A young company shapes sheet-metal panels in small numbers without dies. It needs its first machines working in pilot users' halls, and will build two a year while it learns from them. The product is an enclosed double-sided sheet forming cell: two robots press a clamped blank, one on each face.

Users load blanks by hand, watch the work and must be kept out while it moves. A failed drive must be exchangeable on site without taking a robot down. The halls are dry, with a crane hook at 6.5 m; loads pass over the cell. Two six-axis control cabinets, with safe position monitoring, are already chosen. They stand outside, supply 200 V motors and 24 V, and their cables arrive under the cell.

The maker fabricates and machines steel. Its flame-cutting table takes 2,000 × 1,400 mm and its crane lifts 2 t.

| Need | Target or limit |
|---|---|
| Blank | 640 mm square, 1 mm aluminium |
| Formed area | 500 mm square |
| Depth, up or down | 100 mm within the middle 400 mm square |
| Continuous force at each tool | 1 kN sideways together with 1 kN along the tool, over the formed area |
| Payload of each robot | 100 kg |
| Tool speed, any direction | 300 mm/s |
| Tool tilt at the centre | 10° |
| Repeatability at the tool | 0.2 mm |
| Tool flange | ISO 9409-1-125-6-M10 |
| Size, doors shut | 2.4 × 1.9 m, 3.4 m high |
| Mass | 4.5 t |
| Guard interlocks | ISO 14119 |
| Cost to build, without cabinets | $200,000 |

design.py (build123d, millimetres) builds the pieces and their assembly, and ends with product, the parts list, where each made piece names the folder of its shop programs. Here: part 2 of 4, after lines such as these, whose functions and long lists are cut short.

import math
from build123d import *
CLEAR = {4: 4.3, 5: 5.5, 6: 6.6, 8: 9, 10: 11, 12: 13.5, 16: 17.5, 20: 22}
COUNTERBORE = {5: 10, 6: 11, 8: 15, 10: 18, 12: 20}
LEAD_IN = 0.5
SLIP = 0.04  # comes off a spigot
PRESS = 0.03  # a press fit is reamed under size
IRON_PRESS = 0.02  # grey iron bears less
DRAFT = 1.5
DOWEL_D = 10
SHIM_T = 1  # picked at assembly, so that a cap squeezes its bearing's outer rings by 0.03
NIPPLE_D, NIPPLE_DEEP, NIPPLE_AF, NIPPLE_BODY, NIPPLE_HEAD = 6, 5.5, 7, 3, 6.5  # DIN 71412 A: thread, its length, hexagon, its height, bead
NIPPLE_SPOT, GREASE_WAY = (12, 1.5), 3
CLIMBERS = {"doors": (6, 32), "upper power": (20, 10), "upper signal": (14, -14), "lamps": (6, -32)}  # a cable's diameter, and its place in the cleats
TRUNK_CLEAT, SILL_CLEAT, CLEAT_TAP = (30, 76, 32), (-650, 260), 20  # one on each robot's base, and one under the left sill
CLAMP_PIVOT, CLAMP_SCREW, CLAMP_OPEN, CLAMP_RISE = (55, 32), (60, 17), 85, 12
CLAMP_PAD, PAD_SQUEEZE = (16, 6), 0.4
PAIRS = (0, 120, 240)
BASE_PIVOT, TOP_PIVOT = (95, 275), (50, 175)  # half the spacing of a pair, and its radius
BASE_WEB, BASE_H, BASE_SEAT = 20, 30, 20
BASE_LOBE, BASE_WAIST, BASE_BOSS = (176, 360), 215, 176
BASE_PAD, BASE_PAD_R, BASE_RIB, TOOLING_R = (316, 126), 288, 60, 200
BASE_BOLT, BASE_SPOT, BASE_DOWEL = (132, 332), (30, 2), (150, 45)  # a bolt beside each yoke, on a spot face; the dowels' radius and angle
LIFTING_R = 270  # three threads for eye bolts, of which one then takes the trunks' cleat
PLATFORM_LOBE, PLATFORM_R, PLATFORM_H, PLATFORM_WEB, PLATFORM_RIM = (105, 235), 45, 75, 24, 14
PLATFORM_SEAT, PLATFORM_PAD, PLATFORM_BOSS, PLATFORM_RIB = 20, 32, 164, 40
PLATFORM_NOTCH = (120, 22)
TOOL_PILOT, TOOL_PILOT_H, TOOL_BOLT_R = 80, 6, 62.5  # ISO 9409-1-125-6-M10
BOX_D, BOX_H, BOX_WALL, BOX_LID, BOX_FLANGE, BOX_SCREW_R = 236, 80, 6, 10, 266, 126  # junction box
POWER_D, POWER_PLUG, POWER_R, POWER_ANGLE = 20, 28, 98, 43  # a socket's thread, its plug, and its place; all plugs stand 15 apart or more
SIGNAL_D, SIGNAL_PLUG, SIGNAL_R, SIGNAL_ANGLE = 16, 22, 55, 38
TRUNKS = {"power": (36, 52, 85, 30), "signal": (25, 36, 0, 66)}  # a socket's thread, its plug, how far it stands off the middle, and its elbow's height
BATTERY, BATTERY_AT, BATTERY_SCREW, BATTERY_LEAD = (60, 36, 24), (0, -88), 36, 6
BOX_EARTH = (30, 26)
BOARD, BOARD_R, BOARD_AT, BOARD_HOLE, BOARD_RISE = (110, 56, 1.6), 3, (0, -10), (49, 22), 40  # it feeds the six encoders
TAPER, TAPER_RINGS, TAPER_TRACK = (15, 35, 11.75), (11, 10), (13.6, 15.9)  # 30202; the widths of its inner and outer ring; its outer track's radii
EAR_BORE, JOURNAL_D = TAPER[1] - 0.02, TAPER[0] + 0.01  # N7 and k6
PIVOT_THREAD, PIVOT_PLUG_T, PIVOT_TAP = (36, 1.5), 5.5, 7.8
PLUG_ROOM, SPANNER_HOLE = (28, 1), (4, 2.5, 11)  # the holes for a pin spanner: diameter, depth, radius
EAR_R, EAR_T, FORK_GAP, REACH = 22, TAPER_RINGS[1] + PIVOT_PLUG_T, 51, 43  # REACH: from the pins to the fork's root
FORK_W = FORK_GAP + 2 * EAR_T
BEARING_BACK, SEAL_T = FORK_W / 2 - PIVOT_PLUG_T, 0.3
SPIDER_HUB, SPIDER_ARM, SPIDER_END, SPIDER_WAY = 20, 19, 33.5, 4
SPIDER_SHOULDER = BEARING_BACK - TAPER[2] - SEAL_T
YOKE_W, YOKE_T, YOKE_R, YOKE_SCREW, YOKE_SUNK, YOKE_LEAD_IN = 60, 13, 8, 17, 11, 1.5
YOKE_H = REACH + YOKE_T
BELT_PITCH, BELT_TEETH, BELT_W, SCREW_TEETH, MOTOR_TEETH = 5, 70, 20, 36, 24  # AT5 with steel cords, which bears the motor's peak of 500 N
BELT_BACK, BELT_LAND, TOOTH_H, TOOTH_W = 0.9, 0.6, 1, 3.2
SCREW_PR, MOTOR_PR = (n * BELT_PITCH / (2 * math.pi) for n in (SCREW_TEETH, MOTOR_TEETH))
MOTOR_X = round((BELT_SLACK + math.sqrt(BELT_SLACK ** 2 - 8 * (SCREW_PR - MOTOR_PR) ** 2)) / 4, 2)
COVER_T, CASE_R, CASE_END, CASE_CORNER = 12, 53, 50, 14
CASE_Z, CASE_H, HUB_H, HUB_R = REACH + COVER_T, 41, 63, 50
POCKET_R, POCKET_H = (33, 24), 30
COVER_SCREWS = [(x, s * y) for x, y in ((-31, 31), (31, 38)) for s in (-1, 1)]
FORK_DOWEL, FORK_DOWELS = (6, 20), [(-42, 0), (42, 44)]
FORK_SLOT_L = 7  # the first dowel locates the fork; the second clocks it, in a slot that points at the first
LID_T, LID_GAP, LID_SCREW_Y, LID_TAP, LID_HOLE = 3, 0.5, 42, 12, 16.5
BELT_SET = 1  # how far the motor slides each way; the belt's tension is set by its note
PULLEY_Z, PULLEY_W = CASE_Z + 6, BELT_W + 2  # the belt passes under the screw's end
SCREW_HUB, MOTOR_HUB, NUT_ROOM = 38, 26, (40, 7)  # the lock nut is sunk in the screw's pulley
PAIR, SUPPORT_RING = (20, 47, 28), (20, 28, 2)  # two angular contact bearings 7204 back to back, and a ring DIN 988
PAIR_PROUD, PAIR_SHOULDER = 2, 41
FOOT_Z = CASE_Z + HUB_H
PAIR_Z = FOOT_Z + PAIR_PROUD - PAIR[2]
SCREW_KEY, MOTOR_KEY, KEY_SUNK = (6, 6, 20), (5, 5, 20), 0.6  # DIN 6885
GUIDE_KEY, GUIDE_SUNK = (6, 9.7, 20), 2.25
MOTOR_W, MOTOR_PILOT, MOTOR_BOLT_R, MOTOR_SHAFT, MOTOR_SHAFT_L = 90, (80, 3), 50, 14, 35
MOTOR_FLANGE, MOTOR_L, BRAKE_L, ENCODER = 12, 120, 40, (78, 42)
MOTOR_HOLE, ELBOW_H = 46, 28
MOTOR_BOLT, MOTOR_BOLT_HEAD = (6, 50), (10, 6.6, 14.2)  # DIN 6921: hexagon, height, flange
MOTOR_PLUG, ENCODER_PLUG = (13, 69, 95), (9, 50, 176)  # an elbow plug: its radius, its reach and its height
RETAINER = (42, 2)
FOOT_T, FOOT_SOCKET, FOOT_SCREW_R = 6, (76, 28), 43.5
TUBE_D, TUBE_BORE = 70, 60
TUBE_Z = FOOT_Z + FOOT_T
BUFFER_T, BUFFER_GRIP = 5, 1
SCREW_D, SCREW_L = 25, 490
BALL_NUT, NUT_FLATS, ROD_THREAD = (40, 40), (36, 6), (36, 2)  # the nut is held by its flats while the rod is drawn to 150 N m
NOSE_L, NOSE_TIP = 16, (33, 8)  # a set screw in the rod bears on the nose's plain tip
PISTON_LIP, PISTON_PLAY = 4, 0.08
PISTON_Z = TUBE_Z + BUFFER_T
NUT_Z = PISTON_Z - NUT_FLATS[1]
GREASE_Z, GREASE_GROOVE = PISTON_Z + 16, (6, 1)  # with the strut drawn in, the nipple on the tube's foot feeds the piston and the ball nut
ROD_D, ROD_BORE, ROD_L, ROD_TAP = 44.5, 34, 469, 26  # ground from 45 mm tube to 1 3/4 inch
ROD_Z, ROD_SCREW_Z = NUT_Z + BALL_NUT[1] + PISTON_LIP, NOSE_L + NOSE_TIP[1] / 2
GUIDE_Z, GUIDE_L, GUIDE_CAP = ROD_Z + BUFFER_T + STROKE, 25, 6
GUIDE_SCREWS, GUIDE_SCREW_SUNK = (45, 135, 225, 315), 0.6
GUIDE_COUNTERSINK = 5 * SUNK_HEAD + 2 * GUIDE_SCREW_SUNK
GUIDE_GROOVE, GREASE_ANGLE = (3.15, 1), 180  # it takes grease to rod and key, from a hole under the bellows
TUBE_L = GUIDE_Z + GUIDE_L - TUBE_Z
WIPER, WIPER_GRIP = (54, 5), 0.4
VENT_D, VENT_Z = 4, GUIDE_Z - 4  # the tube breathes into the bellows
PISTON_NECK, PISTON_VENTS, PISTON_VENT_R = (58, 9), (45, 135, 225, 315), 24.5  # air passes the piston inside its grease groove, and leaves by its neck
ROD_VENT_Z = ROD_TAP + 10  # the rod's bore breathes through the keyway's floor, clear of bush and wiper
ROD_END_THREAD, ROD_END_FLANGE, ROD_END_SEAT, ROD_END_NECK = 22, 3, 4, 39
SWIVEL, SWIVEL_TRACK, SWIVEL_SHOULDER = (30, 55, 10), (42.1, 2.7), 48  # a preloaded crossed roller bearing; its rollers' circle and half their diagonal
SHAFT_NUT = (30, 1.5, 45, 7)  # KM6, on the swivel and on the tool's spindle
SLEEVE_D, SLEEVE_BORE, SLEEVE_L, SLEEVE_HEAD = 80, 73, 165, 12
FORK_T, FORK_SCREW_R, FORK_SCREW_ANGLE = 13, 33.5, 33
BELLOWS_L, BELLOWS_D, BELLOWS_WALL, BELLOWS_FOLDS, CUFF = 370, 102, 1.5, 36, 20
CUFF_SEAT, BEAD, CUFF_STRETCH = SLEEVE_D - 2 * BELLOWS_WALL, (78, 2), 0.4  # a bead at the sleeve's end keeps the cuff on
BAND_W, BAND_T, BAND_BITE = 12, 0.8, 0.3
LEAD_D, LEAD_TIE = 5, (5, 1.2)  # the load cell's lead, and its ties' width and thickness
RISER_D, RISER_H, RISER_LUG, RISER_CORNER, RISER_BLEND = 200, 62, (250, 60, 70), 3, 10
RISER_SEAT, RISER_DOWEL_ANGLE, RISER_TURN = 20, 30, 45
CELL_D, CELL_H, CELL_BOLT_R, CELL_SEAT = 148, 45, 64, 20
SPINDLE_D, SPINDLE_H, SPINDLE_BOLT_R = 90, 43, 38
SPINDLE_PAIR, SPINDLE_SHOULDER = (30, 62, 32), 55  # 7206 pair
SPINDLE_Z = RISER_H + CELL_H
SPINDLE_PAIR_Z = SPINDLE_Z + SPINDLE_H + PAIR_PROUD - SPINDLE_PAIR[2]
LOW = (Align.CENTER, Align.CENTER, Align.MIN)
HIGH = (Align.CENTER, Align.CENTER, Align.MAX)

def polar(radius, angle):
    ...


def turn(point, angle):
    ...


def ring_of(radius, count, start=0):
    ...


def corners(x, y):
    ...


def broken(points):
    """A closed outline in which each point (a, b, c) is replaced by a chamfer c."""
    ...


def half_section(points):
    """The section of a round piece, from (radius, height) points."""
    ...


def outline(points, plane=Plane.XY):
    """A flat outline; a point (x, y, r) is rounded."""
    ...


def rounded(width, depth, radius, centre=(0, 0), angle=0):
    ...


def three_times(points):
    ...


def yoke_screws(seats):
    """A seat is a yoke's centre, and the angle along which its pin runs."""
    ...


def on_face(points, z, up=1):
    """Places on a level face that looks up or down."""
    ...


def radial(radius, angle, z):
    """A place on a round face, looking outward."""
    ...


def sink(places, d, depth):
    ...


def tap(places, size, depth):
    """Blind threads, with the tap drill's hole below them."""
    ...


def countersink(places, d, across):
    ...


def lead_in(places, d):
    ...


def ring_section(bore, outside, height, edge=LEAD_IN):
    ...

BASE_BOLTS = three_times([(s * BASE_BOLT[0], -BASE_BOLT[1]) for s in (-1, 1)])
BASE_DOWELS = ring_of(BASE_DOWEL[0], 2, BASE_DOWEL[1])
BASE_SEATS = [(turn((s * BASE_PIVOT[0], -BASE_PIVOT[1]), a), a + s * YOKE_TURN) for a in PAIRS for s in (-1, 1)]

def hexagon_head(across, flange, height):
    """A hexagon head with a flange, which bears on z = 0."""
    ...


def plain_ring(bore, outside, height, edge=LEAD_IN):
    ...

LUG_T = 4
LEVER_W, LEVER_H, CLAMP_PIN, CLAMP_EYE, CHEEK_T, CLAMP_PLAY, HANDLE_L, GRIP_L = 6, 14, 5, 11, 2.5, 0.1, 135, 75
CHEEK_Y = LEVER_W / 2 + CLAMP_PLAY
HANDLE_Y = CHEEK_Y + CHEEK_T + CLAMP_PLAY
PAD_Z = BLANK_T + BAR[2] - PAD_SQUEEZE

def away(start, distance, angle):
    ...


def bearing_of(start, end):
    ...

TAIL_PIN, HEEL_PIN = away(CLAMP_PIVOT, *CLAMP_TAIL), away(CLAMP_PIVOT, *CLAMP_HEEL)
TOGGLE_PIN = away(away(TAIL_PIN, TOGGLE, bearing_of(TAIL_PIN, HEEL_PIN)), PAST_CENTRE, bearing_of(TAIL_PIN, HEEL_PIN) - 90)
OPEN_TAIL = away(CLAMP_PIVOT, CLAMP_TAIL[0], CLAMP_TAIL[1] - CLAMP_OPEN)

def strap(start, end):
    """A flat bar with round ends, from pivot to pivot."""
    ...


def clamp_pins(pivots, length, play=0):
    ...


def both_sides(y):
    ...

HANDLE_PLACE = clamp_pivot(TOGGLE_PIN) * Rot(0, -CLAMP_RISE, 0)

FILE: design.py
def make_clamp_base():
    # the handle's pins stop on its cheeks: on the round head when shut, on the ledge when open
    head, ledge = math.dist(CLAMP_PIVOT, TOGGLE_PIN) - CLAMP_PIN / 2, OPEN_TAIL[1] - CLAMP_PIN / 2
    start, end = CLAMP_PIVOT[0] - CLAMP_EYE, HEEL_PIN[0] + CLAMP_EYE * 0.7
    with BuildPart() as base:
        with Locations(((start + end) / 2, 0)):
            Box(end - start, 2 * CLAMP_SCREW[1] + 14, LUG_T, align=LOW)
        with BuildSketch(*both_sides(CHEEK_Y)):
            Polygon((start, 0), (end, 0), (end, ledge), (start, ledge), align=None)
            with Locations(CLAMP_PIVOT):
                Circle(head)
        extrude(amount=CHEEK_T / 2, both=True)
        clamp_pins([CLAMP_PIVOT, HEEL_PIN], 2 * (CHEEK_Y + CHEEK_T))
        sink(on_face([(CLAMP_SCREW[0], s * CLAMP_SCREW[1]) for s in (-1, 1)], LUG_T), CLEAR[6], LUG_T)
    return base.part


def make_clamp_lever():
    with BuildPart() as lever:
        with BuildSketch(Plane.XZ):
            add(strap(CLAMP_PIVOT, TAIL_PIN))
            with Locations(CLAMP_PIVOT):
                Rectangle(CLAMP_PIVOT[0] + 8, LEVER_H, align=(Align.MAX, Align.CENTER))
        extrude(amount=LEVER_W / 2, both=True)
        with Locations((0, 0, PAD_Z + CLAMP_PAD[1])):
            Cylinder(CLAMP_PAD[0] / 2, 2, align=LOW)
            Cylinder(2.5, CLAMP_PIVOT[1], align=LOW)  # the pad's spindle sets the force
        with BuildSketch(Plane.XY.offset(CLAMP_PIVOT[1])):
            RegularPolygon(5, 6, major_radius=False)
        extrude(amount=LEVER_H / 2 + 4, both=True)
        clamp_pins([CLAMP_PIVOT, TAIL_PIN], LEVER_W, CLAMP_PLAY / 2)
    return lever.part


def make_clamp_pad():
    with BuildPart() as pad:
        revolve(half_section([(0, PAD_Z), (CLAMP_PAD[0] / 2, PAD_Z, 1), (CLAMP_PAD[0] / 2, PAD_Z + CLAMP_PAD[1]), (0, PAD_Z + CLAMP_PAD[1])]), Axis.Z)
    return pad.part


def make_clamp_link():
    with BuildPart() as link:
        extrude(Plane.XZ * strap(HEEL_PIN, TOGGLE_PIN), LEVER_W / 2, both=True)
        clamp_pins([HEEL_PIN, TOGGLE_PIN], LEVER_W, CLAMP_PLAY / 2)
    return link.part


def handle_tang(mode):
    with Locations(HANDLE_PLACE * Pos(HANDLE_L - GRIP_L, 0, 0)):
        Box(GRIP_L - 4, LEVER_W, CLAMP_EYE, align=(Align.MIN, Align.CENTER, Align.CENTER), mode=mode)


def make_clamp_handle():
    width, fork = 2 * (HANDLE_Y + CHEEK_T), HANDLE_L - GRIP_L
    with BuildPart() as handle:
        with BuildSketch(*both_sides(HANDLE_Y)):
            add(strap(TAIL_PIN, TOGGLE_PIN))
            add(strap(TOGGLE_PIN, away(TOGGLE_PIN, fork - CLAMP_EYE, CLAMP_RISE)))
        extrude(amount=CHEEK_T / 2, both=True)
        with Locations(HANDLE_PLACE * Pos(fork, 0, 0)):
            Box(2 * CLAMP_EYE, width, CLAMP_EYE, align=(Align.MAX, Align.CENTER, Align.CENTER))
        handle_tang(Mode.ADD)
        clamp_pins([TAIL_PIN, TOGGLE_PIN], width)
    return handle.part


def make_clamp_grip():
    with BuildPart() as grip:
        with Locations(HANDLE_PLACE * Pos(HANDLE_L - GRIP_L / 2, 0, 0)):
            Box(GRIP_L, LEVER_W + 12, LEVER_H + 6)
        fillet(grip.edges(), 4)
        handle_tang(Mode.SUBTRACT)
    return grip.part


# ================================================================ robot base and platform
def yoke_seat(centre, angle):
    """The pocket that locates a yoke, whose pin runs along `angle`."""
    return rounded(FORK_W + 0.1, YOKE_W + 0.1, YOKE_R, turn(centre, -angle), angle)


BASE_OUTLINE = three_times([(-BASE_LOBE[0], -BASE_LOBE[1], 40), (BASE_LOBE[0], -BASE_LOBE[1], 40), (*polar(BASE_WAIST, -30), 200)])
BOX_SCREWS = ring_of(BOX_SCREW_R, 3, 90)
BATTERY_SCREWS = [(BATTERY_AT[0] + s * BATTERY_SCREW, BATTERY_AT[1]) for s in (-1, 1)]
BOARD_SCREWS = [(BOARD_AT[0] + x, BOARD_AT[1] + y) for x, y in corners(*BOARD_HOLE)]
BASE_TAP, LIFTING_TAPS = 15, ring_of(LIFTING_R, 3, -90)
TOOLING_HOLES, TOOLING_SUNK = ring_of(TOOLING_R, 3, -30), 24  # they hold the casting on the mill


def base_casting():
    """The base as cast: a web with a centre boss, three ribs and three pads."""
    with BuildPart() as casting:
        extrude(outline(BASE_OUTLINE), BASE_WEB, taper=DRAFT)
        with BuildSketch(Plane.XY.offset(BASE_WEB)) as raised:
            Circle(BASE_BOSS)
            for a in PAIRS:
                add(outline(rounded(*BASE_PAD, 20, (0, -BASE_PAD_R), a)))
                add(outline(rounded(BASE_RIB, BASE_PIVOT[1], 5, (0, -BASE_PIVOT[1] / 2), a)))
            fillet([v for v in raised.vertices() if BASE_BOSS - 1 < math.hypot(v.X, v.Y) < BASE_PAD_R - BASE_PAD[1] / 2 + 5], 15)
        extrude(amount=BASE_H - BASE_WEB, taper=2 * DRAFT)
        fillet([e for e in casting.edges().filter_by_position(Axis.Z, BASE_WEB, BASE_WEB)
                if raised.sketch.distance_to(e.position_at(0.5)) < 0.1], 4)
    return casting.part


def make_robot_base():
    with BuildPart() as base:
        add(base_casting())
        for centre, angle in BASE_SEATS:
            extrude(outline(yoke_seat(centre, angle), Plane.XY.offset(BASE_SEAT)), BASE_H, mode=Mode.SUBTRACT)
        sink(on_face(yoke_screws(BASE_SEATS), 0, -1), CLEAR[10], BASE_H)
        sink(on_face(yoke_screws(BASE_SEATS), 0, -1), COUNTERBORE[10], YOKE_SUNK)
        sink(on_face(BASE_BOLTS, BASE_H), CLEAR[16], BASE_H)
        sink(on_face(BASE_BOLTS, BASE_H), *BASE_SPOT)
        tap(on_face(LIFTING_TAPS, BASE_H), 10, CLEAT_TAP)
        sink(on_face(TOOLING_HOLES, 0, -1), CLEAR[6], BASE_H)
        countersink(on_face(TOOLING_HOLES, 0, -1), CLEAR[6], TOOLING_SUNK)
        sink(on_face(BASE_DOWELS, BASE_H), DOWEL_D - IRON_PRESS, BASE_H)
        tap(on_face(BOX_SCREWS, BASE_H), 6, BASE_TAP)
    return base.part


def platform_outline(inset=0):
    x, y = PLATFORM_LOBE[0] - inset * math.tan(math.radians(30)), PLATFORM_LOBE[1] - inset
    return [(*turn(p[:2], 60), p[2]) for p in three_times([(-x, -y, PLATFORM_R - inset), (x, -y, PLATFORM_R - inset)])]


PLATFORM_SEATS = [(turn((s * TOP_PIVOT[0], -TOP_PIVOT[1]), a + 60), a + 150) for a in PAIRS for s in (-1, 1)]
TOOL_BOLTS, TOOL_DOWEL = ring_of(TOOL_BOLT_R, 6), polar(TOOL_BOLT_R, RISER_DOWEL_ANGLE)
TOOL_TAP, TOOL_DOWEL_DEPTH = 24, 13


def platform_casting():
    """The platform as cast, its tool face at z = 0: a web with a rim, a centre boss, three ribs and three pads."""
    with BuildPart() as room:
        extrude(outline(platform_outline(PLATFORM_RIM), Plane.XY.offset(-PLATFORM_H)), PLATFORM_H - PLATFORM_PAD, taper=DRAFT)
        fillet(room.edges().group_by(Axis.Z)[-1], 4)
        with BuildSketch(Plane.XY.offset(-PLATFORM_PAD)) as wells:  # between the pads and ribs
            add(outline(platform_outline(PLATFORM_RIM + 6)))
            Circle(PLATFORM_BOSS / 2, mode=Mode.SUBTRACT)
            for a in PAIRS:
                add(outline(rounded(2 * PLATFORM_LOBE[1], 2 * FORK_W + 30, 5, (0, -TOP_PIVOT[1] - 40), a + 60)), mode=Mode.SUBTRACT)
                add(outline(rounded(PLATFORM_RIB, TOP_PIVOT[1], 5, (0, -TOP_PIVOT[1] / 2), a + 60)), mode=Mode.SUBTRACT)
            fillet(wells.vertices(), 10)
        extrude(amount=PLATFORM_PAD - PLATFORM_WEB, taper=2 * DRAFT)
        fillet(room.edges().filter_by_position(Axis.Z, -PLATFORM_WEB, -PLATFORM_WEB), 5)
    with BuildPart() as casting:
        extrude(outline(platform_outline()), PLATFORM_H, taper=DRAFT)
        mirror(about=Plane.XY, mode=Mode.REPLACE)
        add(room.part, mode=Mode.SUBTRACT)
        w, h = PLATFORM_NOTCH[0] / 2, PLATFORM_NOTCH[1] - PLATFORM_H
        for a in PAIRS:
            notch = [(-w - 14, -PLATFORM_H - 1), (w + 14, -PLATFORM_H - 1), (w, h, 12), (-w, h, 12)]
            extrude(Rot(0, 0, a) * outline(notch, Plane.XZ.offset(TOP_PIVOT[1])), PLATFORM_R, mode=Mode.SUBTRACT)
    return casting.part


def make_platform():
    with BuildPart() as platform:
        add(platform_casting())
        for centre, angle in PLATFORM_SEATS:
            extrude(outline(yoke_seat(centre, angle), Plane.XY.offset(-PLATFORM_H)), PLATFORM_H - PLATFORM_SEAT, mode=Mode.SUBTRACT)
        sink(on_face(yoke_screws(PLATFORM_SEATS), 0), CLEAR[10], PLATFORM_PAD)
        sink(on_face(yoke_screws(PLATFORM_SEATS), 0), COUNTERBORE[10], YOKE_SUNK)
        sink(on_face([(0, 0)], 0), TOOL_PILOT, TOOL_PILOT_H)
        lead_in(on_face([(0, 0)], 0), TOOL_PILOT)
        sink(on_face([TOOL_DOWEL], 0), DOWEL_D - PRESS, TOOL_DOWEL_DEPTH)
        tap(on_face(TOOL_BOLTS, 0), 10, TOOL_TAP)
    return platform.part


POWER_SOCKETS, SIGNAL_SOCKETS = ([polar(r, a - 90 + s * angle) for a in PAIRS for s in (-1, 1)] for r, angle in ((POWER_R, POWER_ANGLE), (SIGNAL_R, SIGNAL_ANGLE)))
CELL_SOCKET, TRUNK_ANGLE = polar(POWER_R, 30), 150
TRUNK_SOCKETS = {kind: polar(out, TRUNK_ANGLE) for kind, (_, _, out, _) in TRUNKS.items()}
SOCKET_TAPS = {POWER_D: POWER_SOCKETS, SIGNAL_D: [*SIGNAL_SOCKETS, CELL_SOCKET], **{TRUNKS[kind][0]: [at] for kind, at in TRUNK_SOCKETS.items()}}
LID_TAPS = {4: BOARD_SCREWS, 6: BATTERY_SCREWS, 8: [BOX_EARTH]}
BOX_ROOM = BOX_H - BOX_LID
BOX_SECTION = [(0, BOX_ROOM), (BOX_D / 2 - BOX_WALL, BOX_ROOM), (BOX_D / 2 - BOX_WALL, 0, LEAD_IN), (BOX_FLANGE / 2, 0, LEAD_IN),
               (BOX_FLANGE / 2, BOX_WALL, LEAD_IN), (BOX_D / 2, BOX_WALL), (BOX_D / 2, BOX_H, 2), (0, BOX_H)]


def make_junction_box():
    # it carries its sockets, board and battery, and comes off with them
    with BuildPart() as box:
        revolve(half_section(BOX_SECTION), Axis.Z)
        sink(on_face(BOX_SCREWS, BOX_WALL), CLEAR[6], BOX_WALL)
        for d, points in (SOCKET_TAPS | LID_TAPS).items():
            sink(on_face(points, BOX_H), d, BOX_LID)
        sink(on_face([BATTERY_AT], BOX_H), BATTERY_LEAD, BOX_LID)
    return box.part


SOCKET_TAIL, SOCKET_H, TRUNK_REACH = BOX_LID + 1, 50, 40


def lead_socket(d, plug):
    r, ring = d / 2, plug / 2
    with BuildPart() as socket:  # with its keyed plug, which grips the lead
        revolve(half_section([(0, -SOCKET_TAIL), (r, -SOCKET_TAIL, 1), (r, 0), (ring, 0), (ring, SOCKET_H / 2), (r, SOCKET_H / 2 + 4), (r - 1, SOCKET_H), (0, SOCKET_H)]), Axis.Z)
    return socket.part


def trunk_socket(kind):
    d, plug, _, elbow = TRUNKS[kind]
    barrel = CLIMBERS[f"upper {kind}"][0] / 2 + 4
    with BuildPart() as socket:  # with its keyed elbow plug, which grips the trunk
        revolve(half_section([(0, -SOCKET_TAIL), (d / 2, -SOCKET_TAIL, 1), (d / 2, 0), (plug / 2, 0), (plug / 2, elbow + barrel + 4, 3), (0, elbow + barrel + 4)]), Axis.Z)
        with Locations(radial(0, 0, elbow)):
            Cylinder(barrel, TRUNK_REACH, align=LOW)
    return socket.part


def make_battery_box():
    with BuildPart() as box:
        extrude(outline(rounded(*BATTERY[:2], 4)), BATTERY[2])
        Box(2 * BATTERY_SCREW + 12, 16, BOX_WALL, align=LOW)
        sink(on_face([(-BATTERY_SCREW, 0), (BATTERY_SCREW, 0)], BOX_WALL), CLEAR[6], BOX_WALL)
    return box.part


def make_encoder_board():
    with BuildPart() as board:
        extrude(outline(rounded(*BOARD[:2], BOARD_R)), BOARD[2])
        sink(on_face(corners(*BOARD_HOLE), BOARD[2]), CLEAR[4], BOARD[2])
    return board.part


def make_board_spacer():
    return plain_ring(CLEAR[4], 8, BOARD_RISE, 0.2)


# ================================================================ cross joints: the pins cross at the origin, a fork's pin runs along y
def along_pin(y):
    """Places on a fork's pin at both ears, looking outward."""
    return [Pos(0, s * y) * Rot(-90 * s, 0, 0) for s in (-1, 1)]


def ears(up):
    """The two ears of a fork whose root lies above (1) or below (-1) its pin."""
    with BuildPart() as pair:
        with BuildSketch(*[Plane.XZ.offset(side * (FORK_GAP + EAR_T) / 2) for side in (-1, 1)]):
            Circle(EAR_R)
            with Locations((0, up * REACH / 2)):
                Rectangle(2 * EAR_R, REACH)
            Circle(EAR_BORE / 2, mode=Mode.SUBTRACT)
        extrude(amount=EAR_T / 2, both=True)
        sink(along_pin(FORK_W / 2), PIVOT_THREAD[0], PIVOT_TAP)
        lead_in(along_pin(FORK_W / 2), PIVOT_THREAD[0])
    return pair.part


YOKE_OUTLINE, YOKE_HOLES = rounded(YOKE_W, FORK_W, YOKE_R), ring_of(YOKE_SCREW, 2, 90)


def make_yoke():
    with BuildPart() as yoke:
        extrude(outline(YOKE_OUTLINE, Plane.XY.offset(-YOKE_H)), YOKE_T)
        chamfer(yoke.edges().group_by(Axis.Z)[0], YOKE_LEAD_IN)
        add(ears(-1))
        sink(on_face(YOKE_HOLES, -REACH), 10, YOKE_T)
    return yoke.part


SPIDER_CHAMFER = 1
ARM_SECTION = [(0, 0), (SPIDER_ARM / 2, 0), (SPIDER_ARM / 2, SPIDER_SHOULDER - SPIDER_HUB / 2), (JOURNAL_D / 2, SPIDER_SHOULDER - SPIDER_HUB / 2),
               (JOURNAL_D / 2, SPIDER_END - SPIDER_HUB / 2, SPIDER_CHAMFER), (0, SPIDER_END - SPIDER_HUB / 2)]


def make_spider():
    # its two crossed ways lead the grease from one nipple to all four bearings
    with BuildPart() as arm:
        revolve(half_section(ARM_SECTION), Axis.Z)
    with BuildPart() as spider:
        Box(SPIDER_HUB, SPIDER_HUB, SPIDER_HUB)
        with Locations(*[radial(SPIDER_HUB / 2, angle, 0) for angle in range(0, 360, 90)]):
            add(arm.part)
        sink([radial(SPIDER_END, angle, 0) for angle in (0, 90)], SPIDER_WAY, 2 * SPIDER_END)
    return spider.part


# A bearing, its sealing ring and its plug: the outer ring's back is at z = 0, and the spider lies below.
def make_taper_outer_ring():
    r, width = TAPER[1] / 2, TAPER_RINGS[1]
    with BuildPart() as ring:
        revolve(half_section([(TAPER_TRACK[0], 0), (r, 0, LEAD_IN), (r, -width, 0.3), (TAPER_TRACK[1], -width)]), Axis.Z)
    return ring.part


def make_taper_inner_ring():
    bore, back, front, rib = TAPER[0] / 2, -TAPER[2], TAPER_RINGS[0] - TAPER[2], SPIDER_ARM / 2 + 2
    rollers = [(TAPER_TRACK[0] + (TAPER_TRACK[1] - TAPER_TRACK[0]) * depth / TAPER_RINGS[1], -depth) for depth in (1.5, 9)]
    with BuildPart() as ring:  # its rollers are drawn as one cone, tight in their track
        revolve(half_section([(bore, front, 0.3), (bore + 2, front), (bore + 2, rollers[0][1]), *rollers, (rib, -TAPER_RINGS[1]), (rib, back), (bore, back, LEAD_IN)]), Axis.Z)
    return ring.part


def make_sealing_ring():
    # it is clamped between the inner ring and the spider, and its rim rubs on the outer ring
    bore, rim, back, lip = TAPER[0] / 2 + 0.1, TAPER[1] / 2 - 0.7, -TAPER[2], 0.03 - TAPER_RINGS[1]
    with BuildPart() as ring:
        revolve(half_section([(bore, back), (rim - 1.5, back), (rim - SEAL_T, lip), (rim, lip), (rim - 1.3, back - SEAL_T), (bore, back - SEAL_T)]), Axis.Z)
    return ring.part


PLUG_SECTION = [(0, PLUG_ROOM[1]), (PLUG_ROOM[0] / 2, PLUG_ROOM[1]), (PLUG_ROOM[0] / 2, 0), (PIVOT_THREAD[0] / 2, 0, 0.9),
                (PIVOT_THREAD[0] / 2, PIVOT_PLUG_T, 0.9), (0, PIVOT_PLUG_T)]
SPANNER_HOLES = ring_of(SPANNER_HOLE[2], 2)


def bearing_plug(nipple):
    with BuildPart() as plug:
        revolve(half_section(PLUG_SECTION), Axis.Z)
        sink(on_face(SPANNER_HOLES, PIVOT_PLUG_T), *SPANNER_HOLE[:2])
        if nipple:
            Hole(NIPPLE_D / 2)
    return plug.part


def make_bearing_plug():
    return bearing_plug(False)


def make_nipple_plug():
    return bearing_plug(True)


def make_grease_nipple():
    bead = NIPPLE_HEAD / 2
    head = [(0, 0), (3, 0), (2.45, 1.4), (2.45, 2.8), (bead, 3.8), (bead, 4.9), (1.6, 7.5), (0, 7.5)]
    with BuildPart() as nipple:
        Cylinder(NIPPLE_D / 2, NIPPLE_DEEP, align=HIGH)
        chamfer(nipple.edges().group_by(Axis.Z)[0], 0.6)
        with BuildSketch():
            RegularPolygon(NIPPLE_AF / 2, 6, major_radius=False, rotation=30)
        extrude(amount=NIPPLE_BODY)
        revolve(half_section([(r, NIPPLE_BODY + z) for r, z in head]), Axis.Z)
        with Locations((0, 0, NIPPLE_BODY + head[-1][1])):
            Cylinder(1, 1, mode=Mode.SUBTRACT)
            with Locations((0, 0, -0.9)):
                Sphere(0.9)  # the ball that closes it
        sink(on_face([(0, 0)], NIPPLE_BODY), 2.5, NIPPLE_DEEP + NIPPLE_BODY)
    return nipple.part


def dowel(d, length):
    with BuildPart() as pin:
        revolve(half_section([(0, 0), (d / 2, 0, 1), (d / 2, length, 1), (0, length)]), Axis.Z)
    return pin.part


# ================================================================ strut
CASE_OUTLINE = [(-CASE_R, -CASE_R, CASE_R - 5), (MOTOR_X + CASE_END, -CASE_R, CASE_CORNER), (MOTOR_X + CASE_END, CASE_R, CASE_CORNER), (-CASE_R, CASE_R, CASE_R - 5)]
MOTOR_TAPS = ring_of(MOTOR_BOLT_R, 4, 45)
MOTOR_SCREWS = [(MOTOR_X + x, y) for x, y in MOTOR_TAPS]
LID_SCREWS = [(MOTOR_X, s * LID_SCREW_Y) for s in (-1, 1)]
FOOT_BOLTS = ring_of(FOOT_SCREW_R, 4, 45)
CASE_TAP, COVER_SUNK, PILOT_DEPTH = 14, 6, MOTOR_PILOT[1] + 0.5
FORK_PLATE_OUTLINE = [CASE_OUTLINE[0], (HUB_R, -CASE_R, 3), (HUB_R, CASE_R, 3), CASE_OUTLINE[3]]
LID_OUTLINE = [(HUB_R + LID_GAP, -CASE_R, 3), *CASE_OUTLINE[1:3], (HUB_R + LID_GAP, CASE_R, 3)]
PILOT_OUTLINE, MOTOR_SLOT = rounded(MOTOR_PILOT[0] + 2 * BELT_SET, MOTOR_PILOT[0], MOTOR_PILOT[0] / 2 - 1, (MOTOR_X, 0)), 6 + 2 * BELT_SET
FORK_DOWEL_DEPTH = FORK_DOWEL[1] / 2 + 2
FORK_SLOT_W, FORK_SLOT_ANGLE = FORK_DOWEL[0] + SLIP, bearing_of(*FORK_DOWELS)


def make_lower_fork():
    with BuildPart() as fork:
        extrude(outline(FORK_PLATE_OUTLINE, Plane.XY.offset(REACH)), COVER_T)
        add(ears(1))
        sink(on_face(FORK_DOWELS[:1], CASE_Z), FORK_DOWEL[0], COVER_T)
        with BuildSketch(Plane.XY.offset(REACH)):
            with Locations(FORK_DOWELS[1]):
                SlotOverall(FORK_SLOT_L, FORK_SLOT_W, rotation=FORK_SLOT_ANGLE)
        extrude(amount=COVER_T, mode=Mode.SUBTRACT)
        sink(on_face(COVER_SCREWS, REACH, -1), CLEAR[6], COVER_T)
        sink(on_face(COVER_SCREWS, REACH, -1), COUNTERBORE[6], COVER_SUNK)
    return fork.part


def make_belt_cover():
    with BuildPart() as cover:
        extrude(outline(LID_OUTLINE), LID_T)
        sink(on_face(LID_SCREWS, LID_T), CLEAR[5], LID_T)
        sink(on_face(MOTOR_SCREWS, LID_T), LID_HOLE, LID_T)
    return cover.part


def two_pulley_outline(r1, r2):
    """The outline round two circles on the screw's and the motor's axes."""
    slope = math.degrees(math.acos((r1 - r2) / MOTOR_X))
    (ax, ay), (bx, by) = polar(r1, slope), polar(r2, slope)
    with BuildLine() as hull:
        Line((ax, -ay), (MOTOR_X + bx, -by))
        ThreePointArc((MOTOR_X + bx, -by), (MOTOR_X + r2, 0), (MOTOR_X + bx, by))
        Line((MOTOR_X + bx, by), (ax, ay))
        ThreePointArc((ax, ay), (-r1, 0), (ax, -ay))
    return Face(Wire(hull.edges()))


def housing_casting():
    """The drive housing without its bores, the lower fork's face at z = 0."""
    with BuildPart() as casting:
        extrude(outline(CASE_OUTLINE), CASE_H, taper=DRAFT)
        mirror(about=Plane.XY.offset(CASE_H / 2), mode=Mode.REPLACE)
        Cylinder(HUB_R, HUB_H, align=LOW)
        extrude(two_pulley_outline(*POCKET_R), POCKET_H, taper=DRAFT, mode=Mode.SUBTRACT)  # the belt's room
        fillet(casting.edges().filter_by_position(Axis.Z, POCKET_H, POCKET_H), 3)
    return casting.part


def make_drive_housing():
    with BuildPart() as housing:
        add(housing_casting())
        sink(on_face([(0, 0)], HUB_H), PAIR[1], FOOT_Z - PAIR_Z + SHIM_T)
        sink(on_face([(0, 0)], HUB_H), PAIR_SHOULDER, HUB_H)
        lead_in(on_face([(0, 0)], HUB_H), PAIR[1])
        extrude(outline(PILOT_OUTLINE, Plane.XY.offset(CASE_H)), -PILOT_DEPTH, mode=Mode.SUBTRACT)
        chamfer([e for e in housing.edges().filter_by_position(Axis.Z, CASE_H, CASE_H)
                 if math.dist((e.position_at(0.5).X, e.position_at(0.5).Y), (MOTOR_X, 0)) < MOTOR_PILOT[0] / 2 + 2 * BELT_SET], LEAD_IN)
        sink(on_face([(MOTOR_X, 0)], CASE_H), MOTOR_HOLE, CASE_H)
        tap(on_face(FOOT_BOLTS, HUB_H), 6, CASE_TAP)
        sink(on_face(MOTOR_SCREWS, CASE_H), MOTOR_SLOT, CASE_H)
        sink(on_face(FORK_DOWELS, 0, -1), FORK_DOWEL[0] - PRESS, FORK_DOWEL_DEPTH)
        tap(on_face(COVER_SCREWS, 0, -1), 6, CASE_TAP)
        tap(on_face(LID_SCREWS, 0, -1), 5, LID_TAP)
    return housing.part


def pair_ring(size, outer):
    """One ring of a matched pair of angular contact bearings; the inner one carries the balls."""
    bore, outside, width = size
    r, wall = (bore + outside) / 4, (outside - bore) / 2
    ball = 0.27 * wall
    with BuildPart() as ring:
        edges = (r + 0.28 * wall, outside / 2) if outer else (bore / 2, r - 0.2 * wall)
        revolve(half_section(ring_section(2 * edges[0], 2 * edges[1], width, 0.3)), Axis.Z)
        if not outer:
            for z in (width / 4, 3 * width / 4):
                rows = [(r - ball, z - ball / 2), (r - ball / 2, z - ball), (r + ball / 2, z - ball), (r + ball, z - ball / 2)]
                revolve(half_section(rows + [(x, 2 * z - h) for x, h in rows[::-1]]), Axis.Z)
    return ring.part


def swivel_ring(outer):
    """One ring of the crossed roller bearing; the inner one carries the rollers, as one ridge."""
    (bore, outside, width), r, v = SWIVEL, SWIVEL_TRACK[0] / 2, SWIVEL_TRACK[1]
    seat, land = (outside / 2, r + 0.25) if outer else (bore / 2, r - 0.25)
    track = [(land, width / 2 + v - 0.25), (r + v, width / 2), (land, width / 2 - v + 0.25)]
    if not outer:
        track = [(land, width / 2 + v), (r, width / 2 + v), (r + v, width / 2), (r, width / 2 - v), (land, width / 2 - v)]
    with BuildPart() as ring:
        revolve(half_section([(land, 0), (seat, 0, LEAD_IN), (seat, width, LEAD_IN), (land, width), *track]), Axis.Z)
    return ring.part


def shim_ring(size, bore):
    with BuildPart() as shim:  # DIN 988
        Cylinder(size[1] / 2 - 0.1, SHIM_T, align=HIGH)
        Hole(bore / 2)
    return shim.part


def lock_nut(size):
    d, _, outside, height = size
    with BuildPart() as nut:  # DIN 981; it bears with its narrow upper face
        revolve(half_section([(d / 2, 0, LEAD_IN), (outside / 2, 0, LEAD_IN), (outside / 2, height - 2), (outside / 2 - 3.3, height), (d / 2, height, LEAD_IN)]), Axis.Z)
        with PolarLocations(outside / 2, 4):
            Box(4, 4, height, align=LOW, mode=Mode.SUBTRACT)
    return nut.part


def key_outline(size, plane):
    with BuildSketch(plane) as key:
        SlotOverall(size[2], size[0], rotation=90)
    return key.sketch


def parallel_key(size):
    # it lies along z, with its back on x = 0
    with BuildPart() as key:
        extrude(key_outline(size, Plane.YZ), size[1])
    return key.part


LOCK_NUT_TOP = PULLEY_Z + NUT_ROOM[1]
SCREW_END, SCREW_SHOULDER = PULLEY_Z, PAIR_Z + PAIR[2]
SCREW_KEY_AT = (PAIR[0] / 2 - KEY_SUNK * SCREW_KEY[1], 0, LOCK_NUT_TOP + 1.5 + SCREW_KEY[2] / 2)
MOTOR_KEY_AT = (MOTOR_SHAFT / 2 - KEY_SUNK * MOTOR_KEY[1], 0, 4 + MOTOR_KEY[2] / 2 - MOTOR_SHAFT_L)


def make_ball_screw():
    j, r, top = PAIR[0] / 2, SCREW_D / 2, SCREW_SHOULDER + SCREW_L
    with BuildPart() as screw:
        revolve(half_section([(0, SCREW_END), (j, SCREW_END, LEAD_IN), (j, SCREW_SHOULDER), (r, SCREW_SHOULDER), (r, top, 1), (0, top)]), Axis.Z)
        extrude(key_outline(SCREW_KEY, Plane.YZ.shift_origin((0, 0, SCREW_KEY_AT[2])).offset(SCREW_KEY_AT[0])), j, mode=Mode.SUBTRACT)
    return screw.part


NOSE_END = BALL_NUT[1] + PISTON_LIP + NOSE_L

def grease_groove(r, z):
    """The points of a groove in a round's section, going up."""
    width, depth = GREASE_GROOVE
    return [(r, z - width / 2), (r - depth, z - width / 2), (r - depth, z + width / 2), (r, z + width / 2)]


def make_ball_nut():
    bore, r, nose, tip, top = SCREW_D / 2 + 0.1, (BALL_NUT[0] - SLIP) / 2, ROD_THREAD[0] / 2, NOSE_TIP[0] / 2, NOSE_END + NOSE_TIP[1]
    with BuildPart() as nut:  # round, with a threaded nose, two flats, and a groove round its grease hole
        revolve(half_section([(bore, 0), (r, 0, 1), *grease_groove(r, GREASE_Z - NUT_Z), (r, BALL_NUT[1], LEAD_IN), (nose, BALL_NUT[1]), (nose, NOSE_END, 1),
                              (tip, NOSE_END), (tip, top, LEAD_IN), (bore, top)]), Axis.Z)
        with Locations(*[(0, s * (NUT_FLATS[0] + r) / 2) for s in (-1, 1)]):
            Box(2 * r, r, NUT_FLATS[1], align=LOW, mode=Mode.SUBTRACT)
        sink([radial(r, GREASE_ANGLE, GREASE_Z - NUT_Z)], GREASE_WAY, r)
    return nut.part


def pulley(teeth, bore, key, hub, length, on_motor):
    tip = teeth * BELT_PITCH / (2 * math.pi) - BELT_LAND
    with BuildPart() as wheel:
        with BuildSketch():
            Circle(tip)
            with PolarLocations(tip, teeth):
                Polygon((1, -TOOTH_W / 2 - 0.6), (1, TOOTH_W / 2 + 0.6), (-TOOTH_H - 0.2, TOOTH_W / 2 - 0.4), (-TOOTH_H - 0.2, -TOOTH_W / 2 + 0.4), align=None, mode=Mode.SUBTRACT)
        extrude(amount=PULLEY_W)
        Cylinder(hub / 2, length, align=LOW)
        if on_motor:
            with Locations((0, 0, PULLEY_W)):
                Cylinder(RETAINER[0] / 2, 1.5, align=LOW)
        else:
            sink(on_face([(0, 0)], 0, -1), *NUT_ROOM)
        Hole(bore / 2)
        Box(bore / 2 + (1 - KEY_SUNK) * key[1] + 0.2, key[0], length, align=(Align.MIN, Align.CENTER, Align.MIN), mode=Mode.SUBTRACT)
    return wheel.part


MOTOR_COLLAR = 5


def make_screw_pulley():
    return pulley(SCREW_TEETH, PAIR[0], SCREW_KEY, SCREW_HUB, PAIR_Z - SUPPORT_RING[2] - PULLEY_Z, False)


def make_motor_pulley():
    return pulley(MOTOR_TEETH, MOTOR_SHAFT, MOTOR_KEY, MOTOR_HUB, MOTOR_SHAFT_L - MOTOR_COLLAR, True)


def make_belt():
    with BuildPart() as belt:  # its teeth are left out
        extrude(two_pulley_outline(SCREW_PR + BELT_BACK, MOTOR_PR + BELT_BACK), BELT_W)
        extrude(two_pulley_outline(SCREW_PR - BELT_LAND, MOTOR_PR - BELT_LAND), BELT_W, mode=Mode.SUBTRACT)
    return belt.part


def make_pulley_flange():
    with BuildPart() as disc:
        Cylinder(RETAINER[0] / 2, RETAINER[1], align=LOW)
        Hole(CLEAR[5] / 2)
    return disc.part


# the motor: its flange's face at z = 0, its shaft below, its plugs along x
MOTOR_BODY = broken([(x, y, 29) for x, y in corners(MOTOR_W / 2, MOTOR_W / 2)])
ROTOR_D, ROTOR_SHAFT, BRAKE_DISC = 50, 17, (62, 5)
ENCODER_Z = MOTOR_L + BRAKE_L


def elbow_plug(r, reach, z):
    with BuildPart() as plug:
        with Locations(radial(0, 0, z)):
            Cylinder(r - 1, reach, align=LOW)
        with Locations((reach, 0, z - r)):
            Cylinder(r, ELBOW_H + r, align=LOW)
    return plug.part


def make_motor_stator():
    with BuildPart() as case:
        extrude(outline(rounded(MOTOR_W, MOTOR_W, 9)), MOTOR_FLANGE)
        extrude(outline(MOTOR_BODY), MOTOR_L)
        Cylinder((MOTOR_PILOT[0] - SLIP) / 2, MOTOR_PILOT[1], align=HIGH)
        add(elbow_plug(*MOTOR_PLUG))
        Hole(ROTOR_SHAFT / 2 + 0.03)
        sink(on_face([(0, 0)], MOTOR_L - MOTOR_FLANGE), ROTOR_D + 1, MOTOR_L - 2 * MOTOR_FLANGE)
        sink(on_face(MOTOR_TAPS, MOTOR_FLANGE), MOTOR_BOLT[0], MOTOR_FLANGE)
    return case.part


def make_motor_rotor():
    s, j, disc = MOTOR_SHAFT / 2, ROTOR_SHAFT / 2, MOTOR_L + BRAKE_L / 2
    with BuildPart() as rotor:
        revolve(half_section([(0, -MOTOR_SHAFT_L), (s, -MOTOR_SHAFT_L, LEAD_IN), (s, -MOTOR_COLLAR), (j, -MOTOR_COLLAR), (j, MOTOR_FLANGE + 0.1),
                              (ROTOR_D / 2, MOTOR_FLANGE + 0.1), (ROTOR_D / 2, MOTOR_L - MOTOR_FLANGE - 0.1), (j, MOTOR_L - MOTOR_FLANGE - 0.1), (j, disc),
                              (BRAKE_DISC[0] / 2, disc), (BRAKE_DISC[0] / 2, disc + BRAKE_DISC[1]), (j, disc + BRAKE_DISC[1]), (j, ENCODER_Z + 8), (0, ENCODER_Z + 8)]), Axis.Z)
        extrude(key_outline(MOTOR_KEY, Plane.YZ.shift_origin((0, 0, MOTOR_KEY_AT[2])).offset(MOTOR_KEY_AT[0])), s, mode=Mode.SUBTRACT)
        sink(on_face([(0, 0)], -MOTOR_SHAFT_L, -1), 5, 13)
    return rotor.part


def make_motor_bolt():
    d, length = MOTOR_BOLT
    across, height, flange = MOTOR_BOLT_HEAD
    with BuildPart() as bolt:
        add(hexagon_head(across, flange, height))
        revolve(half_section([(0, -length), (d / 2, -length, 0.6), (d / 2, 0), (0, 0)]), Axis.Z)
    return bolt.part


def make_motor_brake():
    with BuildPart() as brake:
        extrude(outline(MOTOR_BODY, Plane.XY.offset(MOTOR_L)), BRAKE_L)
        chamfer(brake.edges().filter_by(Axis.Z, reverse=True), 1.5)
        Hole(ROTOR_SHAFT / 2 + 0.5)
        sink(on_face([(0, 0)], MOTOR_L + BRAKE_L / 2 + BRAKE_DISC[1] + 0.2), BRAKE_DISC[0] + 2, BRAKE_DISC[1] + 0.4)
    return brake.part


def make_motor_encoder():
    with BuildPart() as encoder:
        with Locations((0, 0, ENCODER_Z)):
            Cylinder(ENCODER[0] / 2, ENCODER[1], align=LOW)
        fillet(encoder.edges().sort_by(Axis.Z)[-1], 10)
        add(elbow_plug(*ENCODER_PLUG))
        sink(on_face([(0, 0)], ENCODER_Z, -1), ROTOR_SHAFT + 1, 10)
    return encoder.part


FOOT_SECTION = [(PAIR[1] / 2, 0, LEAD_IN), (HUB_R, 0, LEAD_IN), (HUB_R, FOOT_T, LEAD_IN), (FOOT_SOCKET[0] / 2, FOOT_T), (FOOT_SOCKET[0] / 2, FOOT_T + FOOT_SOCKET[1]),
                (TUBE_D / 2 + 0.1, FOOT_T + FOOT_SOCKET[1], LEAD_IN), (TUBE_D / 2 + 0.1, FOOT_T), (PAIR_SHOULDER / 2, FOOT_T, LEAD_IN),
                (PAIR_SHOULDER / 2, PAIR_PROUD), (PAIR[1] / 2, PAIR_PROUD)]


def make_tube_flange():
    # it is piloted on the thrust pair, and clamps its outer rings; face and pilot are cut after welding, true to the tube's honed bore
    with BuildPart() as flange:
        revolve(half_section(FOOT_SECTION), Axis.Z)
        sink(on_face(FOOT_BOLTS, FOOT_T), CLEAR[6], FOOT_T)
        seat = [radial(FOOT_SOCKET[0] / 2, GREASE_ANGLE, GREASE_Z - FOOT_Z)]
        sink(seat, *NIPPLE_SPOT)
        sink(seat, CLEAR[NIPPLE_D], FOOT_SOCKET[0] / 2)
    return flange.part


def make_outer_tube():
    with BuildPart() as tube:
        Cylinder(TUBE_D / 2, TUBE_L, align=LOW)
        Hole(TUBE_BORE / 2)
        seats = [radial(TUBE_D / 2, a, TUBE_L - GUIDE_L / 2) for a in GUIDE_SCREWS]
        sink(seats, CLEAR[5], (TUBE_D - TUBE_BORE) / 2 + 1)
        countersink(seats, CLEAR[5], GUIDE_COUNTERSINK)
        sink([radial(TUBE_D / 2, 0, VENT_Z - TUBE_Z)], VENT_D, TUBE_D / 2)
        sink([radial(TUBE_D / 2, GREASE_ANGLE, TUBE_L - GUIDE_L / 2)], GREASE_WAY, TUBE_D / 2)
        sink([radial(TUBE_D / 2, GREASE_ANGLE, GREASE_Z - TUBE_Z)], NIPPLE_D, TUBE_D / 2)
    return tube.part


PISTON_R, PISTON_L = (TUBE_BORE - PISTON_PLAY) / 2, ROD_Z - PISTON_Z
PISTON_GROOVE_Z = GREASE_Z - PISTON_Z - 1  # so that the strut is greased just off its buffer
PISTON_NECK_Z, PISTON_VENT_Z = PISTON_L - PISTON_NECK[1], PISTON_L - PISTON_LIP - VENT_D / 2
PISTON_VENT_HOLES, PISTON_VENT_DEPTH = [polar(PISTON_VENT_R, a) for a in PISTON_VENTS], PISTON_VENT_Z + VENT_D / 2
PISTON_SECTION = [(BALL_NUT[0] / 2, 0, LEAD_IN), (PISTON_R, 0, 1), *grease_groove(PISTON_R, PISTON_GROOVE_Z), (PISTON_R, PISTON_NECK_Z, LEAD_IN),
                  (PISTON_NECK[0] / 2, PISTON_NECK_Z), (PISTON_NECK[0] / 2, PISTON_L, LEAD_IN), (ROD_THREAD[0] / 2 + 0.25, PISTON_L, LEAD_IN),
                  (ROD_THREAD[0] / 2 + 0.25, PISTON_L - PISTON_LIP), (BALL_NUT[0] / 2, PISTON_L - PISTON_LIP)]


def make_piston():
    # the rod's inner guide, clamped between the ball nut and the rod
    with BuildPart() as piston:
        revolve(half_section(PISTON_SECTION), Axis.Z)
        sink([radial(PISTON_R, GREASE_ANGLE, PISTON_GROOVE_Z)], GREASE_WAY, PISTON_R)
        sink(on_face(PISTON_VENT_HOLES, 0, -1), VENT_D, PISTON_VENT_DEPTH)
        sink([radial(PISTON_R, a, PISTON_VENT_Z) for a in PISTON_VENTS], VENT_D, PISTON_R - PISTON_VENT_R)
    return piston.part


def make_lower_buffer():
    return plain_ring(BALL_NUT[0] + 4, TUBE_BORE + BUFFER_GRIP, BUFFER_T)


def make_upper_buffer():
    return plain_ring(ROD_D - BUFFER_GRIP, TUBE_BORE - 2, BUFFER_T)


ROD_R, KEYWAY_W, KEYWAY_START = (ROD_D - 0.05) / 2, GUIDE_KEY[0] + 0.1, 7
KEYWAY_FLOOR = ROD_D / 2 - GUIDE_SUNK - 0.1


def make_rod():
    # the keyway keeps it from turning with the screw
    with BuildPart() as rod:
        Cylinder(ROD_R, ROD_L, align=LOW)
        Hole(ROD_BORE / 2)
        sink(on_face([(0, 0)], ROD_L) + on_face([(0, 0)], 0, -1), ROD_THREAD[0], ROD_TAP)
        sink([radial(ROD_R, GREASE_ANGLE, ROD_SCREW_Z)], 5, ROD_R)
        sink([radial(ROD_R, 0, ROD_VENT_Z)], VENT_D, ROD_R)
        with BuildSketch(Plane.YZ.offset(KEYWAY_FLOOR)):
            with Locations((0, KEYWAY_START + ROD_L / 2)):
                SlotCenterToCenter(ROD_L, KEYWAY_W, rotation=90)
        extrude(amount=ROD_R, mode=Mode.SUBTRACT)
    return rod.part


GUIDE_R, GUIDE_H = (TUBE_BORE - SLIP) / 2, GUIDE_L + GUIDE_CAP
GUIDE_KEY_OUTLINE = rounded(GUIDE_KEY[2] - 0.1, GUIDE_KEY[0] - SLIP, GUIDE_KEY[0] / 2 - 0.4)
KEY_WINDOW = rounded(GUIDE_KEY[2], GUIDE_KEY[0], GUIDE_KEY[0] / 2 - 0.5)
GUIDE_SECTION = [(ROD_D / 2, 0, LEAD_IN), (GUIDE_R, 0, 1), (GUIDE_R, GUIDE_L), (TUBE_D / 2 - 1, GUIDE_L), (TUBE_D / 2 - 1, GUIDE_H, 1),
                 (WIPER[0] / 2, GUIDE_H, LEAD_IN), (WIPER[0] / 2, GUIDE_H - WIPER[1]), (ROD_D / 2, GUIDE_H - WIPER[1], LEAD_IN)]


def make_guide_bush():
    with BuildPart() as bush:
        revolve(half_section(GUIDE_SECTION), Axis.Z)
        extrude(outline(KEY_WINDOW, Plane((0, 0, GUIDE_L / 2), x_dir=(0, 0, 1), z_dir=(1, 0, 0))), TUBE_D, mode=Mode.SUBTRACT)
        sink([radial(GUIDE_R, a, GUIDE_L / 2) for a in GUIDE_SCREWS], 5, GUIDE_R - ROD_D / 2 + 1)
        with Locations((0, 0, GUIDE_L / 2)):
            Cylinder(ROD_D / 2 + GUIDE_GROOVE[1], GUIDE_GROOVE[0], mode=Mode.SUBTRACT)
        sink([radial(GUIDE_R, GREASE_ANGLE, GUIDE_L / 2)], GREASE_WAY, GUIDE_R)
    return bush.part


def make_guide_key():
    # it lies in the bush's window, shut in by the rod and the tube
    with BuildPart() as key:
        extrude(outline(GUIDE_KEY_OUTLINE), GUIDE_KEY[1])
    return key.part


def make_wiper():
    seat, heel, lip = (WIPER[0] + WIPER_GRIP) / 2, ROD_D / 2 + 1.5, ROD_R - WIPER_GRIP / 2
    with BuildPart() as wiper:
        revolve(half_section([(heel, 0), (seat, 0), (seat, WIPER[1]), (heel, WIPER[1]), (lip + 0.8, WIPER[1] + 2), (lip, WIPER[1] + 2)]), Axis.Z)
    return wiper.part


STUB_R, STUB_SEAT = (SWIVEL[0] - 0.01) / 2, ROD_END_SEAT + SWIVEL[2]
STUB_TOP, RELIEF, STUB_RELIEF = STUB_SEAT + SHAFT_NUT[3], 3.15, (27.7, 2.15)
ROD_END_SECTION = [(0, -ROD_END_THREAD), (ROD_THREAD[0] / 2, -ROD_END_THREAD, 1.5), (ROD_THREAD[0] / 2, -RELIEF), (ROD_THREAD[0] / 2 - 1.5, -RELIEF), (ROD_THREAD[0] / 2 - 1.5, 0),
                   (ROD_D / 2 - 0.5, 0), (ROD_D / 2 - 0.5, ROD_END_FLANGE, LEAD_IN), (ROD_END_NECK / 2, ROD_END_FLANGE), (ROD_END_NECK / 2, ROD_END_SEAT),
                   (STUB_R, ROD_END_SEAT), (STUB_R, STUB_SEAT - STUB_RELIEF[1]), (STUB_RELIEF[0] / 2, STUB_SEAT - STUB_RELIEF[1]), (STUB_RELIEF[0] / 2, STUB_SEAT),
                   (STUB_R, STUB_SEAT), (STUB_R, STUB_TOP, 0.8), (0, STUB_TOP)]
STUB_HOLES, STUB_HOLE = ring_of(8, 2), (6, 8)


def make_swivel_pin():
    with BuildPart() as pin:  # screwed into the rod with a pin spanner
        revolve(half_section(ROD_END_SECTION), Axis.Z)
        sink(on_face(STUB_HOLES, STUB_TOP), *STUB_HOLE)
    return pin.part


FORK_SCREWS = [polar(FORK_SCREW_R, side + k * FORK_SCREW_ANGLE) for side in (0, 180) for k in (-1, 0, 1)]
SLEEVE_SEAT = SWIVEL[2] - PAIR_PROUD + SHIM_T
SLEEVE_SECTION = [(SLEEVE_BORE / 2, -SLEEVE_L, LEAD_IN), (BEAD[0] / 2, -SLEEVE_L, LEAD_IN), (BEAD[0] / 2, BEAD[1] - SLEEVE_L), (CUFF_SEAT / 2, BEAD[1] - SLEEVE_L),
                  (CUFF_SEAT / 2, CUFF - SLEEVE_L), (SLEEVE_D / 2, CUFF - SLEEVE_L), (SLEEVE_D / 2, 0, LEAD_IN), (SWIVEL[1] / 2, 0, LEAD_IN), (SWIVEL[1] / 2, -SLEEVE_SEAT),
                  (SWIVEL_SHOULDER / 2, -SLEEVE_SEAT), (SWIVEL_SHOULDER / 2, -SLEEVE_HEAD), (SLEEVE_BORE / 2, -SLEEVE_HEAD)]


def make_swivel_sleeve():
    with BuildPart() as sleeve:
        revolve(half_section(SLEEVE_SECTION), Axis.Z)
        sink(on_face(FORK_SCREWS, 0), 5, SLEEVE_HEAD)
    return sleeve.part


FORK_Z, FORK_SUNK, FORK_ROOM = -REACH - FORK_T, 5, PAIR_PROUD + SHAFT_NUT[3] + 1
FORK_OUTLINE = rounded(FORK_W, FORK_W, FORK_W / 2 - EAR_R)


def make_top_fork():
    # it is piloted on the swivel's bearing, and clamps its outer ring
    with BuildPart() as fork:
        extrude(outline(FORK_OUTLINE, Plane.XY.offset(FORK_Z)), FORK_T)
        add(ears(-1))
        sink(on_face([(0, 0)], FORK_Z, -1), SWIVEL_SHOULDER, FORK_ROOM)
        sink(on_face([(0, 0)], FORK_Z, -1), SWIVEL[1], PAIR_PROUD)
        lead_in(on_face([(0, 0)], FORK_Z, -1), SWIVEL[1])
        sink(on_face(FORK_SCREWS, -REACH), CLEAR[5], FORK_T)
        sink(on_face(FORK_SCREWS, -REACH), COUNTERBORE[5], FORK_SUNK)
    return fork.part


def cloth(inside):
    with BuildPart() as wall:
        revolve(half_section(inside + [(r + BELLOWS_WALL, z) for r, z in inside[::-1]]), Axis.Z)
    return wall.part


def make_bellows():
    cuff, root, crest = (TUBE_D - CUFF_STRETCH) / 2, TUBE_D / 2 + 2.5, BELLOWS_D / 2 - BELLOWS_WALL
    step = (BELLOWS_L - CUFF) / (2 * BELLOWS_FOLDS)
    return cloth([(cuff, 0), (cuff, CUFF), *[(crest if k % 2 else root, CUFF + k * step) for k in range(1, 2 * BELLOWS_FOLDS)], (BEAD[0] / 2, BELLOWS_L)])


def make_bellows_cuff():
    # the bellows' upper end, which goes with the sleeve
    cuff = (CUFF_SEAT - CUFF_STRETCH) / 2
    return cloth([(BEAD[0] / 2, 0), (BEAD[0] / 2, BEAD[1]), (cuff, BEAD[1] + 1), (cuff, CUFF)])


def band_clamp(seat):
    r = (seat - CUFF_STRETCH) / 2 + BELLOWS_WALL - BAND_BITE
    with BuildPart() as band:
        Cylinder(r + BAND_T, BAND_W)
        with Locations((-r - 3.5, 0)):
            Box(8, 20, BAND_W + 2)
        Hole(r)
    return band.part


def lead_eye(seat):
    return seat / 2 + LEAD_TIE[1] + LEAD_D


def lead_tie(seat):
    with BuildPart() as tie:  # a tie round the strut, with a saddle for the lead
        Cylinder(seat / 2 + LEAD_TIE[1], LEAD_TIE[0])
        with Locations((lead_eye(seat), 0)):
            Box(2 * LEAD_D + 2, 2 * LEAD_D, LEAD_TIE[0])
            Hole(LEAD_D / 2 + 0.2)
        Hole(seat / 2)
    return tie.part


# ================================================================ tool stack
CELL_BOLTS, SPINDLE_BOLTS = ring_of(CELL_BOLT_R, 6, 30), ring_of(SPINDLE_BOLT_R, 4, 45)
CELL_TAP, CELL_PILOT, CELL_PLUG = 20, 3, (45, CELL_D / 2 + 25, RISER_H + 26)
CELL_ROOM = CELL_D + 0.1
RISER_BOLTS, RISER_DOWEL, RISER_TAPS = ([turn(p, RISER_TURN) for p in points] for points in (TOOL_BOLTS, [TOOL_DOWEL], CELL_BOLTS))


def make_riser():
    with BuildPart() as riser:
        Cylinder(RISER_D / 2, RISER_H, align=LOW)
        for angle in (RISER_TURN, -RISER_TURN):
            extrude(outline(rounded(*RISER_LUG[:2], RISER_CORNER, angle=angle)), RISER_LUG[2])
        sink(on_face([(0, 0)], RISER_LUG[2]), CELL_ROOM, RISER_LUG[2] - RISER_H)  # the four lugs centre the load cell
        fillet([e for e in riser.edges().filter_by(Axis.Z) if abs(math.hypot(e.center().X, e.center().Y) - RISER_D / 2) < 0.1], RISER_BLEND)
        Cylinder((TOOL_PILOT - SLIP) / 2, TOOL_PILOT_H - 1, align=HIGH)
        chamfer(riser.edges().sort_by(Axis.Z)[0], LEAD_IN)
        sink(on_face(RISER_BOLTS, RISER_H), CLEAR[10], RISER_H)
        sink(on_face(RISER_BOLTS, RISER_H), COUNTERBORE[10], RISER_H - RISER_SEAT)
        sink(on_face(RISER_DOWEL, 0, -1), DOWEL_D, TOOL_DOWEL_DEPTH + 2)
        tap(on_face(RISER_TAPS, RISER_H), 8, CELL_TAP)
    return riser.part


def make_load_cell():
    r = CELL_D / 2
    with BuildPart() as cell:
        revolve(half_section([(0, 0), (r, 0, 1), (r, CELL_H - 2, 1), (SPINDLE_D / 2 + 3, CELL_H - 2), (SPINDLE_D / 2 + 3, CELL_H), ((SPINDLE_SHOULDER - SLIP) / 2, CELL_H),
                              ((SPINDLE_SHOULDER - SLIP) / 2, CELL_H + CELL_PILOT, LEAD_IN), (0, CELL_H + CELL_PILOT)]), Axis.Z)
        with Locations(radial(r - 5, CELL_PLUG[0], CELL_PLUG[2] - RISER_H)):
            Cylinder(8, CELL_PLUG[1] - r + 5, align=LOW)
        sink(on_face(CELL_BOLTS, CELL_H), CLEAR[8], CELL_H)
        sink(on_face(CELL_BOLTS, CELL_H), COUNTERBORE[8], CELL_H - CELL_SEAT)
        sink(on_face(SPINDLE_BOLTS, CELL_H), 6, 14)
    return cell.part


SPINDLE_SEAT = SPINDLE_PAIR_Z - SPINDLE_Z - SHIM_T
SPINDLE_SECTION = [(SPINDLE_SHOULDER / 2, 0, LEAD_IN), (SPINDLE_D / 2, 0, LEAD_IN), (SPINDLE_D / 2, SPINDLE_H, 1), (SPINDLE_PAIR[1] / 2, SPINDLE_H, LEAD_IN),
                   (SPINDLE_PAIR[1] / 2, SPINDLE_SEAT), (SPINDLE_SHOULDER / 2, SPINDLE_SEAT)]
